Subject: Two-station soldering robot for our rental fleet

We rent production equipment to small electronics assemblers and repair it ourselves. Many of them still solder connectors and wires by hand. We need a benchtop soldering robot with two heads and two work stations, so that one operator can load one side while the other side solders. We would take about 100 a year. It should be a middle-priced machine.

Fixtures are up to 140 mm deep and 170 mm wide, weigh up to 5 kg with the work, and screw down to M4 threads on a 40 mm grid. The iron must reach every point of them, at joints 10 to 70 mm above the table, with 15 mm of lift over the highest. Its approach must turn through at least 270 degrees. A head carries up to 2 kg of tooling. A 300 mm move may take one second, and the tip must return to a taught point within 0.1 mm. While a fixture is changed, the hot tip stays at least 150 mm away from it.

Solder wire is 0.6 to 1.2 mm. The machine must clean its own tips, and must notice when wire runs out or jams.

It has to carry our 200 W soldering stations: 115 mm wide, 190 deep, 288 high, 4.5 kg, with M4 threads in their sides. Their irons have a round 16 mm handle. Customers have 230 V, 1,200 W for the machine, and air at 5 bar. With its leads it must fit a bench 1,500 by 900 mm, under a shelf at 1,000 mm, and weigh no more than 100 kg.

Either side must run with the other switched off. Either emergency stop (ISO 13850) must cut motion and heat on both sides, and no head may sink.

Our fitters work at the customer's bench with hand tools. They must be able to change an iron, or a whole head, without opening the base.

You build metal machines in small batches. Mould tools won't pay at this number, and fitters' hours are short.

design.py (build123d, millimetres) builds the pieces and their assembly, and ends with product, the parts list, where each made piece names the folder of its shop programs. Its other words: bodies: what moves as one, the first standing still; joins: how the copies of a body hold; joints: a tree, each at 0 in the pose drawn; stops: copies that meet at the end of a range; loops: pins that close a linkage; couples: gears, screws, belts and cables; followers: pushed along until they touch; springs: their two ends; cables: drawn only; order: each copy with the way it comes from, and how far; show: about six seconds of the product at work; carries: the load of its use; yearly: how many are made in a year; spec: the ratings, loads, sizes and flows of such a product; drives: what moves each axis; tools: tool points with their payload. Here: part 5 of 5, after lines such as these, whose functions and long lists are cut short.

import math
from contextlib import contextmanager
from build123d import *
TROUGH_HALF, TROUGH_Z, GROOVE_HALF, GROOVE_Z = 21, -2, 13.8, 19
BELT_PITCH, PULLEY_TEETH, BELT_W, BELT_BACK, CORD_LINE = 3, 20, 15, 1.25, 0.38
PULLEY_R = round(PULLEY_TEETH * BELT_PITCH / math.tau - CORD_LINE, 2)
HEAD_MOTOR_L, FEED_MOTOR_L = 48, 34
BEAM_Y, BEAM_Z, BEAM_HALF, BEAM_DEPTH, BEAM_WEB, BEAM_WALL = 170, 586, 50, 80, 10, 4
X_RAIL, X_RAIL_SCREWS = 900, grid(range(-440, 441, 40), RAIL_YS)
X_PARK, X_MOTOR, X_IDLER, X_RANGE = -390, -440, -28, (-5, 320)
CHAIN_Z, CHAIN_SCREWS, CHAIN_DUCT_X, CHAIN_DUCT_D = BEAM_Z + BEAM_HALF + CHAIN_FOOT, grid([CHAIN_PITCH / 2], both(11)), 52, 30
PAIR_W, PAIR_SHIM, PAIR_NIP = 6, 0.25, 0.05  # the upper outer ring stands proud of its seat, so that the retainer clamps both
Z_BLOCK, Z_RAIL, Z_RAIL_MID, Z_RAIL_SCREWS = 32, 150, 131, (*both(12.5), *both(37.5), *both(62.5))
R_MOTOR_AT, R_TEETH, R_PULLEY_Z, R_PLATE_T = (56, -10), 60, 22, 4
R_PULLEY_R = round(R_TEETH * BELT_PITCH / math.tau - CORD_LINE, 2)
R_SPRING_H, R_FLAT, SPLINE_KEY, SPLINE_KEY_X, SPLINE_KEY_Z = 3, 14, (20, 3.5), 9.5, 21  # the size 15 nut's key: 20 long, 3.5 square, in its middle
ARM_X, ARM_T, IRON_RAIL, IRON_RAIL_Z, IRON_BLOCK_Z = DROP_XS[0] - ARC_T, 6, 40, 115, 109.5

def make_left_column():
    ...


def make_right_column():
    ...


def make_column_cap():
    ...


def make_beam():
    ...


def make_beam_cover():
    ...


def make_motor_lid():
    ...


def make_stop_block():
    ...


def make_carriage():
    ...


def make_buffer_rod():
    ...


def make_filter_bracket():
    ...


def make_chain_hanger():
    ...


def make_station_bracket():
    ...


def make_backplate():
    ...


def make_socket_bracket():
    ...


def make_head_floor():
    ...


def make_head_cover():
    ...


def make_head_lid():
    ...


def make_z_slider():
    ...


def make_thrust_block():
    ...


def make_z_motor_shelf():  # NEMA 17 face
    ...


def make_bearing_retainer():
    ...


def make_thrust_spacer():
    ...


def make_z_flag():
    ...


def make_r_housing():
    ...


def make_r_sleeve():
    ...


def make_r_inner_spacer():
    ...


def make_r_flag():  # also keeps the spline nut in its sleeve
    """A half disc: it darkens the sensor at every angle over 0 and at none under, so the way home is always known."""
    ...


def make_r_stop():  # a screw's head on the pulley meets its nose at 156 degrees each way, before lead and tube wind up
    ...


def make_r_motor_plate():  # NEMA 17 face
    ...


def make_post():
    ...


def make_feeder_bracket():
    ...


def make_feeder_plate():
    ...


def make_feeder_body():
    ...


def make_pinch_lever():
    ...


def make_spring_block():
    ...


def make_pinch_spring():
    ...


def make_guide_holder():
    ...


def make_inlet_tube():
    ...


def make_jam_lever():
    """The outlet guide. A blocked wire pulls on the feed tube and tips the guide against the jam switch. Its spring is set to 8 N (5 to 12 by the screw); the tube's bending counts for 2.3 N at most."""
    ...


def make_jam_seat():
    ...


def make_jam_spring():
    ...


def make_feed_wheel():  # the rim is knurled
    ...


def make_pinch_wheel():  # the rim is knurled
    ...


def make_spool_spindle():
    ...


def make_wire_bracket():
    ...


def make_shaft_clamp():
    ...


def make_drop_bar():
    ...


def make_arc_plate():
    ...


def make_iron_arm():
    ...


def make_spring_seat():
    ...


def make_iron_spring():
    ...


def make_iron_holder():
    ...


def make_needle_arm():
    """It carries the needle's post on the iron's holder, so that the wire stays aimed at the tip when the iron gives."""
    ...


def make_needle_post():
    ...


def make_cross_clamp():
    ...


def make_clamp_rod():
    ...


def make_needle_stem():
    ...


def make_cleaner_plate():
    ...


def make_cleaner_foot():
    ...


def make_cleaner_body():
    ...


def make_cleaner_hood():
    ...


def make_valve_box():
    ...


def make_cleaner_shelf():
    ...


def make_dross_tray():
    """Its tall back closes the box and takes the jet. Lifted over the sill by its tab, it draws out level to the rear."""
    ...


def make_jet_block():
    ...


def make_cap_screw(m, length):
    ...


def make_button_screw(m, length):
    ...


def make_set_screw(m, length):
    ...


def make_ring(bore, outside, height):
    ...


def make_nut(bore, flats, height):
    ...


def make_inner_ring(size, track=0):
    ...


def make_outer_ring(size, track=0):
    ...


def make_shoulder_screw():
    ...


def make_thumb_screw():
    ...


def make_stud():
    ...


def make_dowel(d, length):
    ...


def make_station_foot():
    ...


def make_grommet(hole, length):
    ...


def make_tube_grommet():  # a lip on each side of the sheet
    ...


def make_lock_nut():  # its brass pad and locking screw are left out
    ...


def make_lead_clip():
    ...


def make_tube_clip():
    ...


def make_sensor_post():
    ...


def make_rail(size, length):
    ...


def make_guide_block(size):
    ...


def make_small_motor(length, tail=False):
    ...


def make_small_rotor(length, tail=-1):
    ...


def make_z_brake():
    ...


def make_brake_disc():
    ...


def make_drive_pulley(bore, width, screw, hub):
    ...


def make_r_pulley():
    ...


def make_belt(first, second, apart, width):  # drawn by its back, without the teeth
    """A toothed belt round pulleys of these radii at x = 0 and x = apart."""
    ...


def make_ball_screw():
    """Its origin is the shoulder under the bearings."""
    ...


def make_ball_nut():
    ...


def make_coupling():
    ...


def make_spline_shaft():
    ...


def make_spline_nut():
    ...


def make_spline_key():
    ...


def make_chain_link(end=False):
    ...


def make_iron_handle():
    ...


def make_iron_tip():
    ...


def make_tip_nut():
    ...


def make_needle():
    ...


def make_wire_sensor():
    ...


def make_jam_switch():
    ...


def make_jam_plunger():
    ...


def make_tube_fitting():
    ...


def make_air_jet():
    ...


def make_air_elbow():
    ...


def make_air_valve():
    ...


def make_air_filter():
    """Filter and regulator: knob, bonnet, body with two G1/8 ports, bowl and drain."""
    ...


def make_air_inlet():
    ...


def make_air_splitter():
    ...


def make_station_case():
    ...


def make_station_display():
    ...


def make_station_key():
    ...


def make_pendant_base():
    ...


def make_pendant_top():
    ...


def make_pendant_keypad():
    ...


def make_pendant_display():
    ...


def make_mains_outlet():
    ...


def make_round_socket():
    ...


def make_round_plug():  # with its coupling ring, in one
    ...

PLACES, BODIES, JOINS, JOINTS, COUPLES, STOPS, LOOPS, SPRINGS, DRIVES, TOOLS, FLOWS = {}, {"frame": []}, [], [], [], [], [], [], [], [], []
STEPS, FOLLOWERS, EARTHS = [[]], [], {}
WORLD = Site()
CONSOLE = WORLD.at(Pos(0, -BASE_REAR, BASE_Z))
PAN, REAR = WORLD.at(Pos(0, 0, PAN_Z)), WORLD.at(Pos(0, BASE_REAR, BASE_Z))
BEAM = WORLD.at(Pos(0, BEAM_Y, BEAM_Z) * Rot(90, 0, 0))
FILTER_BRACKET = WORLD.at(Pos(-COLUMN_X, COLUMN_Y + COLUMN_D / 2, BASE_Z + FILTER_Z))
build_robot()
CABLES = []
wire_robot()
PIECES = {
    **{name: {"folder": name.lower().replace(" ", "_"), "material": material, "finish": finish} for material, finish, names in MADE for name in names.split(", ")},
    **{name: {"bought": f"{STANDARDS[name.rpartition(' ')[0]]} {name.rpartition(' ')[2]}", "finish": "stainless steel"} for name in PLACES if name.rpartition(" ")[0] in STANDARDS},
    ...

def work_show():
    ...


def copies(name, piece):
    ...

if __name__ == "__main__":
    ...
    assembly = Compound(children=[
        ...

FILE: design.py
        *copies("Mains outlet", make_mains_outlet()),  # Mains outlet
        *copies("Round socket", make_round_socket()),  # Round socket
        *copies("Socket nut", make_nut(16, 19, 3)),  # Socket nut
        *copies("Beam", make_beam()),  # Beam
        *copies("Grommet 7", make_grommet(7, BEAM_WEB + TROUGH_Z)),  # Grommet 7
        *copies("Grommet 30", make_grommet(CHAIN_DUCT_D, 6)),  # Grommet 30
        *copies("X rail", make_rail(15, X_RAIL)),  # X rail
        *copies("Cap screw M3x12", make_cap_screw(3, 12)),  # Cap screw M3x12
        *copies("X belt", make_belt(PULLEY_R, PULLEY_R, X_IDLER - X_MOTOR, BELT_W)),  # X belt
        *copies("Carriage", make_carriage()),  # Carriage
        *copies("Stud", make_stud()),  # Stud
        *copies("Buffer rod", make_buffer_rod()),  # Buffer rod
        *copies("Stop block", make_stop_block()),  # Stop block
        *copies("Motor lid", make_motor_lid()),  # Motor lid
        *copies("Left column", make_left_column()),  # Left column
        *copies("Grommet 16", make_grommet(16, 6)),  # Grommet 16
        *copies("Grommet 12", make_grommet(12, 6)),  # Grommet 12
        *copies("Cap screw M5x20", make_cap_screw(5, 20)),  # Cap screw M5x20
        *copies("Column cap", make_column_cap()),  # Column cap
        *copies("Right column", make_right_column()),  # Right column
        *copies("Beam cover", make_beam_cover()),  # Beam cover
        *copies("Cap screw M8x20", make_cap_screw(8, 20)),  # Cap screw M8x20
        *copies("Air filter", make_air_filter()),  # Air filter
        *copies("Air inlet", make_air_inlet()),  # Air inlet
        *copies("Filter bracket", make_filter_bracket()),  # Filter bracket
        *copies("Air splitter", make_air_splitter()),  # Air splitter
        *copies("Tube clip", make_tube_clip()),  # Tube clip
        *copies("Cleaner plate", make_cleaner_plate()),  # Cleaner plate
        *copies("Cleaner foot", make_cleaner_foot()),  # Cleaner foot
        *copies("Cleaner body", make_cleaner_body()),  # Cleaner body
        *copies("Cleaner shelf", make_cleaner_shelf()),  # Cleaner shelf
        *copies("Dross tray", make_dross_tray()),  # Dross tray
        *copies("Tube grommet", make_tube_grommet()),  # Tube grommet
        *copies("Cleaner hood", make_cleaner_hood()),  # Cleaner hood
        *copies("Valve box", make_valve_box()),  # Valve box
        *copies("Air valve", make_air_valve()),  # Air valve
        *copies("Valve nut", make_ring(10, 22, 4)),  # Valve nut
        *copies("Button screw M3x5", make_button_screw(3, 5)),  # Button screw M3x5
        *copies("Jet block", make_jet_block()),  # Jet block
        *copies("Cap screw M3x16", make_cap_screw(3, 16)),  # Cap screw M3x16
        *copies("Clamp rod", make_clamp_rod()),  # Clamp rod
        *copies("Cross clamp", make_cross_clamp()),  # Cross clamp
        *copies("Cap screw M4x8", make_cap_screw(4, 8)),  # Cap screw M4x8
        *copies("Air jet", make_air_jet()),  # Air jet
        *copies("Air elbow", make_air_elbow()),  # Air elbow
        *copies("Station bracket", make_station_bracket()),  # Station bracket
        *copies("Station case", make_station_case()),  # Station case
        *copies("Station display", make_station_display()),  # Station display
        *copies("Station key", make_station_key()),  # Station key
        *copies("Panel screw", make_button_screw(4, 8)),  # Panel screw
        *copies("Station foot", make_station_foot()),  # Station foot
        *copies("Backplate", make_backplate()),  # Backplate
        *copies("Button screw M5x20", make_button_screw(5, 20)),  # Button screw M5x20
        *copies("Z rail", make_rail(12, Z_RAIL)),  # Z rail
        *copies("Z guide block", make_guide_block(12)),  # Z guide block
        *copies("Sensor post", make_sensor_post()),  # Sensor post
        *copies("Head floor", make_head_floor()),  # Head floor
        *copies("R housing", make_r_housing()),  # R housing
        *copies("Inner ring 6806", make_inner_ring("6806", track=0.9)),  # Inner ring 6806
        *copies("Outer ring 6806", make_outer_ring("6806", track=0.9)),  # Outer ring 6806
        *copies("Wave spring", make_ring(35.5, 41.8, R_SPRING_H)),  # Wave spring
        *copies("R inner spacer", make_r_inner_spacer()),  # R inner spacer
        *copies("R sleeve", make_r_sleeve()),  # R sleeve
        *copies("Spline nut", make_spline_nut()),  # Spline nut
        *copies("Spline key", make_spline_key()),  # Spline key
        *copies("Set screw M4x8", make_set_screw(4, 8)),  # Set screw M4x8
        *copies("R pulley", make_r_pulley()),  # R pulley
        *copies("Cap screw M3x6", make_cap_screw(3, 6)),  # Cap screw M3x6
        *copies("R flag", make_r_flag()),  # R flag
        *copies("Button screw M4x16", make_button_screw(4, 16)),  # Button screw M4x16
        *copies("Post", make_post()),  # Post
        *copies("R motor plate", make_r_motor_plate()),  # R motor plate
        *copies("R motor", make_small_motor(HEAD_MOTOR_L)),  # R motor
        *copies("R rotor", make_small_rotor(HEAD_MOTOR_L)),  # R rotor
        *copies("R drive pulley", make_drive_pulley(5, 9, 3, 6)),  # R drive pulley
        *copies("Set screw M3x5", make_set_screw(3, 5)),  # Set screw M3x5
        *copies("R belt", make_belt(R_PULLEY_R, PULLEY_R, math.hypot(*R_MOTOR_AT), 9)),  # R belt
        *copies("R stop", make_r_stop()),  # R stop
        *copies("Button screw M3x16", make_button_screw(3, 16)),  # Button screw M3x16
        *copies("Z slider", make_z_slider()),  # Z slider
        *copies("Inner ring 698", make_inner_ring("698")),  # Inner ring 698
        *copies("Outer ring 698", make_outer_ring("698")),  # Outer ring 698
        *copies("Bearing shim", make_ring(16, 18.9, PAIR_SHIM)),  # Bearing shim
        *copies("Bearing retainer", make_bearing_retainer()),  # Bearing retainer
        *copies("Ball nut", make_ball_nut()),  # Ball nut
        *copies("Ball screw", make_ball_screw()),  # Ball screw
        *copies("Z flag", make_z_flag()),  # Z flag
        *copies("Spline shaft", make_spline_shaft()),  # Spline shaft
        *copies("Thrust spacer", make_thrust_spacer()),  # Thrust spacer
        *copies("Lock nut", make_lock_nut()),  # Lock nut
        *copies("Thrust block", make_thrust_block()),  # Thrust block
        *copies("Coupling", make_coupling()),  # Coupling
        *copies("Z motor shelf", make_z_motor_shelf()),  # Z motor shelf
        *copies("Z motor", make_small_motor(HEAD_MOTOR_L, tail=True)),  # Z motor
        *copies("Z rotor", make_small_rotor(HEAD_MOTOR_L, tail=12)),  # Z rotor
        *copies("Z brake", make_z_brake()),  # Z brake
        *copies("Brake disc", make_brake_disc()),  # Brake disc
        *copies("Set screw M4x6", make_set_screw(4, 6)),  # Set screw M4x6
        *copies("Socket bracket", make_socket_bracket()),  # Socket bracket
        *copies("Chain hanger", make_chain_hanger()),  # Chain hanger
        *copies("Chain end", make_chain_link(end=True)),  # Chain end
        *copies("Chain link", make_chain_link()),  # Chain link
        *copies("Head cover", make_head_cover()),  # Head cover
        *copies("Head lid", make_head_lid()),  # Head lid
        *copies("Lead clip", make_lead_clip()),  # Lead clip
        *copies("Feeder bracket", make_feeder_bracket()),  # Feeder bracket
        *copies("Feeder body", make_feeder_body()),  # Feeder body
        *copies("Guide holder", make_guide_holder()),  # Guide holder
        *copies("Inlet tube", make_inlet_tube()),  # Inlet tube
        *copies("Spring block", make_spring_block()),  # Spring block
        *copies("Feed motor", make_small_motor(FEED_MOTOR_L)),  # Feed motor
        *copies("Feed rotor", make_small_rotor(FEED_MOTOR_L)),  # Feed rotor
        *copies("Feed wheel", make_feed_wheel()),  # Feed wheel
        *copies("Pinch lever", make_pinch_lever()),  # Pinch lever
        *copies("Shoulder screw", make_shoulder_screw()),  # Shoulder screw
        *copies("Pinch wheel", make_pinch_wheel()),  # Pinch wheel
        *copies("Pinch spring", make_pinch_spring()),  # Pinch spring
        *copies("Thin nut M5", make_nut(5, 8, 2.5)),  # Thin nut M5
        *copies("Jam switch", make_jam_switch()),  # Jam switch
        *copies("Jam plunger", make_jam_plunger()),  # Jam plunger
        *copies("Cap screw M2x12", make_cap_screw(2, 12)),  # Cap screw M2x12
        *copies("Jam lever", make_jam_lever()),  # Jam lever
        *copies("Jam seat", make_jam_seat()),  # Jam seat
        *copies("Jam spring", make_jam_spring()),  # Jam spring
        *copies("Set screw M5x12", make_set_screw(5, 12)),  # Set screw M5x12
        *copies("Tube fitting", make_tube_fitting()),  # Tube fitting
        *copies("Feeder plate", make_feeder_plate()),  # Feeder plate
        *copies("Spool spindle", make_spool_spindle()),  # Spool spindle
        *copies("Thumb screw", make_thumb_screw()),  # Thumb screw
        *copies("Wire bracket", make_wire_bracket()),  # Wire bracket
        *copies("Wire sensor", make_wire_sensor()),  # Wire sensor
        *copies("Shaft clamp", make_shaft_clamp()),  # Shaft clamp
        *copies("Drop bar", make_drop_bar()),  # Drop bar
        *copies("Arc plate", make_arc_plate()),  # Arc plate
        *copies("Washer M4", make_ring(4.3, 9, 0.8)),  # Washer M4
        *copies("Iron arm", make_iron_arm()),  # Iron arm
        *copies("Iron rail", make_rail(9, IRON_RAIL)),  # Iron rail
        *copies("Cap screw M4x6", make_cap_screw(4, 6)),  # Cap screw M4x6
        *copies("Iron guide block", make_guide_block(9)),  # Iron guide block
        *copies("Iron holder", make_iron_holder()),  # Iron holder
        *copies("Iron spring", make_iron_spring()),  # Iron spring
        *copies("Spring seat", make_spring_seat()),  # Spring seat
        *copies("Spring pin", make_dowel(2.5, 30)),  # Spring pin
        *copies("Iron handle", make_iron_handle()),  # Iron handle
        *copies("Iron tip", make_iron_tip()),  # Iron tip
        *copies("Tip nut", make_tip_nut()),  # Tip nut
        *copies("Round plug", make_round_plug()),  # Round plug
        *copies("Cap screw M4x20", make_cap_screw(4, 20)),  # Cap screw M4x20
        *copies("Needle post", make_needle_post()),  # Needle post
        *copies("Needle arm", make_needle_arm()),  # Needle arm
        *copies("Button screw M5x16", make_button_screw(5, 16)),  # Button screw M5x16
        *copies("Needle stem", make_needle_stem()),  # Needle stem
        *copies("Needle", make_needle()),  # Needle
        *copies("Pendant base", make_pendant_base()),  # Pendant base
        *copies("Pendant top", make_pendant_top()),  # Pendant top
        *copies("Pendant keypad", make_pendant_keypad()),  # Pendant keypad
        *copies("Pendant display", make_pendant_display()),  # Pendant display
    ])

product = {
    "name": "Dual-head benchtop soldering robot",
    "yearly": 100,
    "pieces": PIECES,
    "bodies": BODIES,
    "joins": JOINS,
    "joints": JOINTS,
    "stops": STOPS,
    "loops": LOOPS,
    "couples": COUPLES,
    "followers": FOLLOWERS,
    "springs": SPRINGS,
    "drives": DRIVES,
    "tools": TOOLS,
    # 230 V, 5.3 A: inlet with 10 A fuse > terminal block > safety supply, and > red rocker of each side > its supply, and on through the heaters' contactor to its station's outlet.
    # Earth: a ten-way block, one wire a way: inlet, pan, rear panel, frame, both ends of the console, both supplies, both outlets (and so the stations).
    # 24 V, 0.6 A from the safety supply, whichever side is on: safety relay and both contactors' coils, 0.45 A.
    # 24 V, 14.6 A from each supply > its fuses: 2 A motion controller; 1 A fan; 10 A > drives' contactor > green rocker > five drivers, and on through 1 A to the I/O board.
    # Drivers, 4.2 A each: Y motor 2.8 A (Y lead), X motor 2.8 A (X lead), Z and R motors 1.7 A and feed motor 1.3 A (junction block > 20-core trunk > junction block).
    # I/O board: X, Y, Z and R home sensors, wire sensor and jam switch in; brake (0.17 A) and air valve (0.13 A) out; one lead to the controller.
    # Buttons and pendant socket go to the controller; a link between the controllers shares the heads' places, and loops the safety relay's state and reset contacts through.
    # Both stops lie in series on the safety relay, which drops both contactors: drivers, I/O boards and stations go dead, so the brakes fall in, the air shuts and the irons cool.
    # 36 V, 400 kHz, 200 W: each station > extension lead, through column, beam and chain > socket on the head > the iron's plug and lead.
    "cables": CABLES,
    "order": STEPS[0],
    "show": work_show(),
    "carries": [{"on": [f"Table-{n}"], "newtons": 50} for n in (1, 2)],
    "spec": {"grams": 88000, "volts": 230, "watts": 1200, "flows": FLOWS},
}
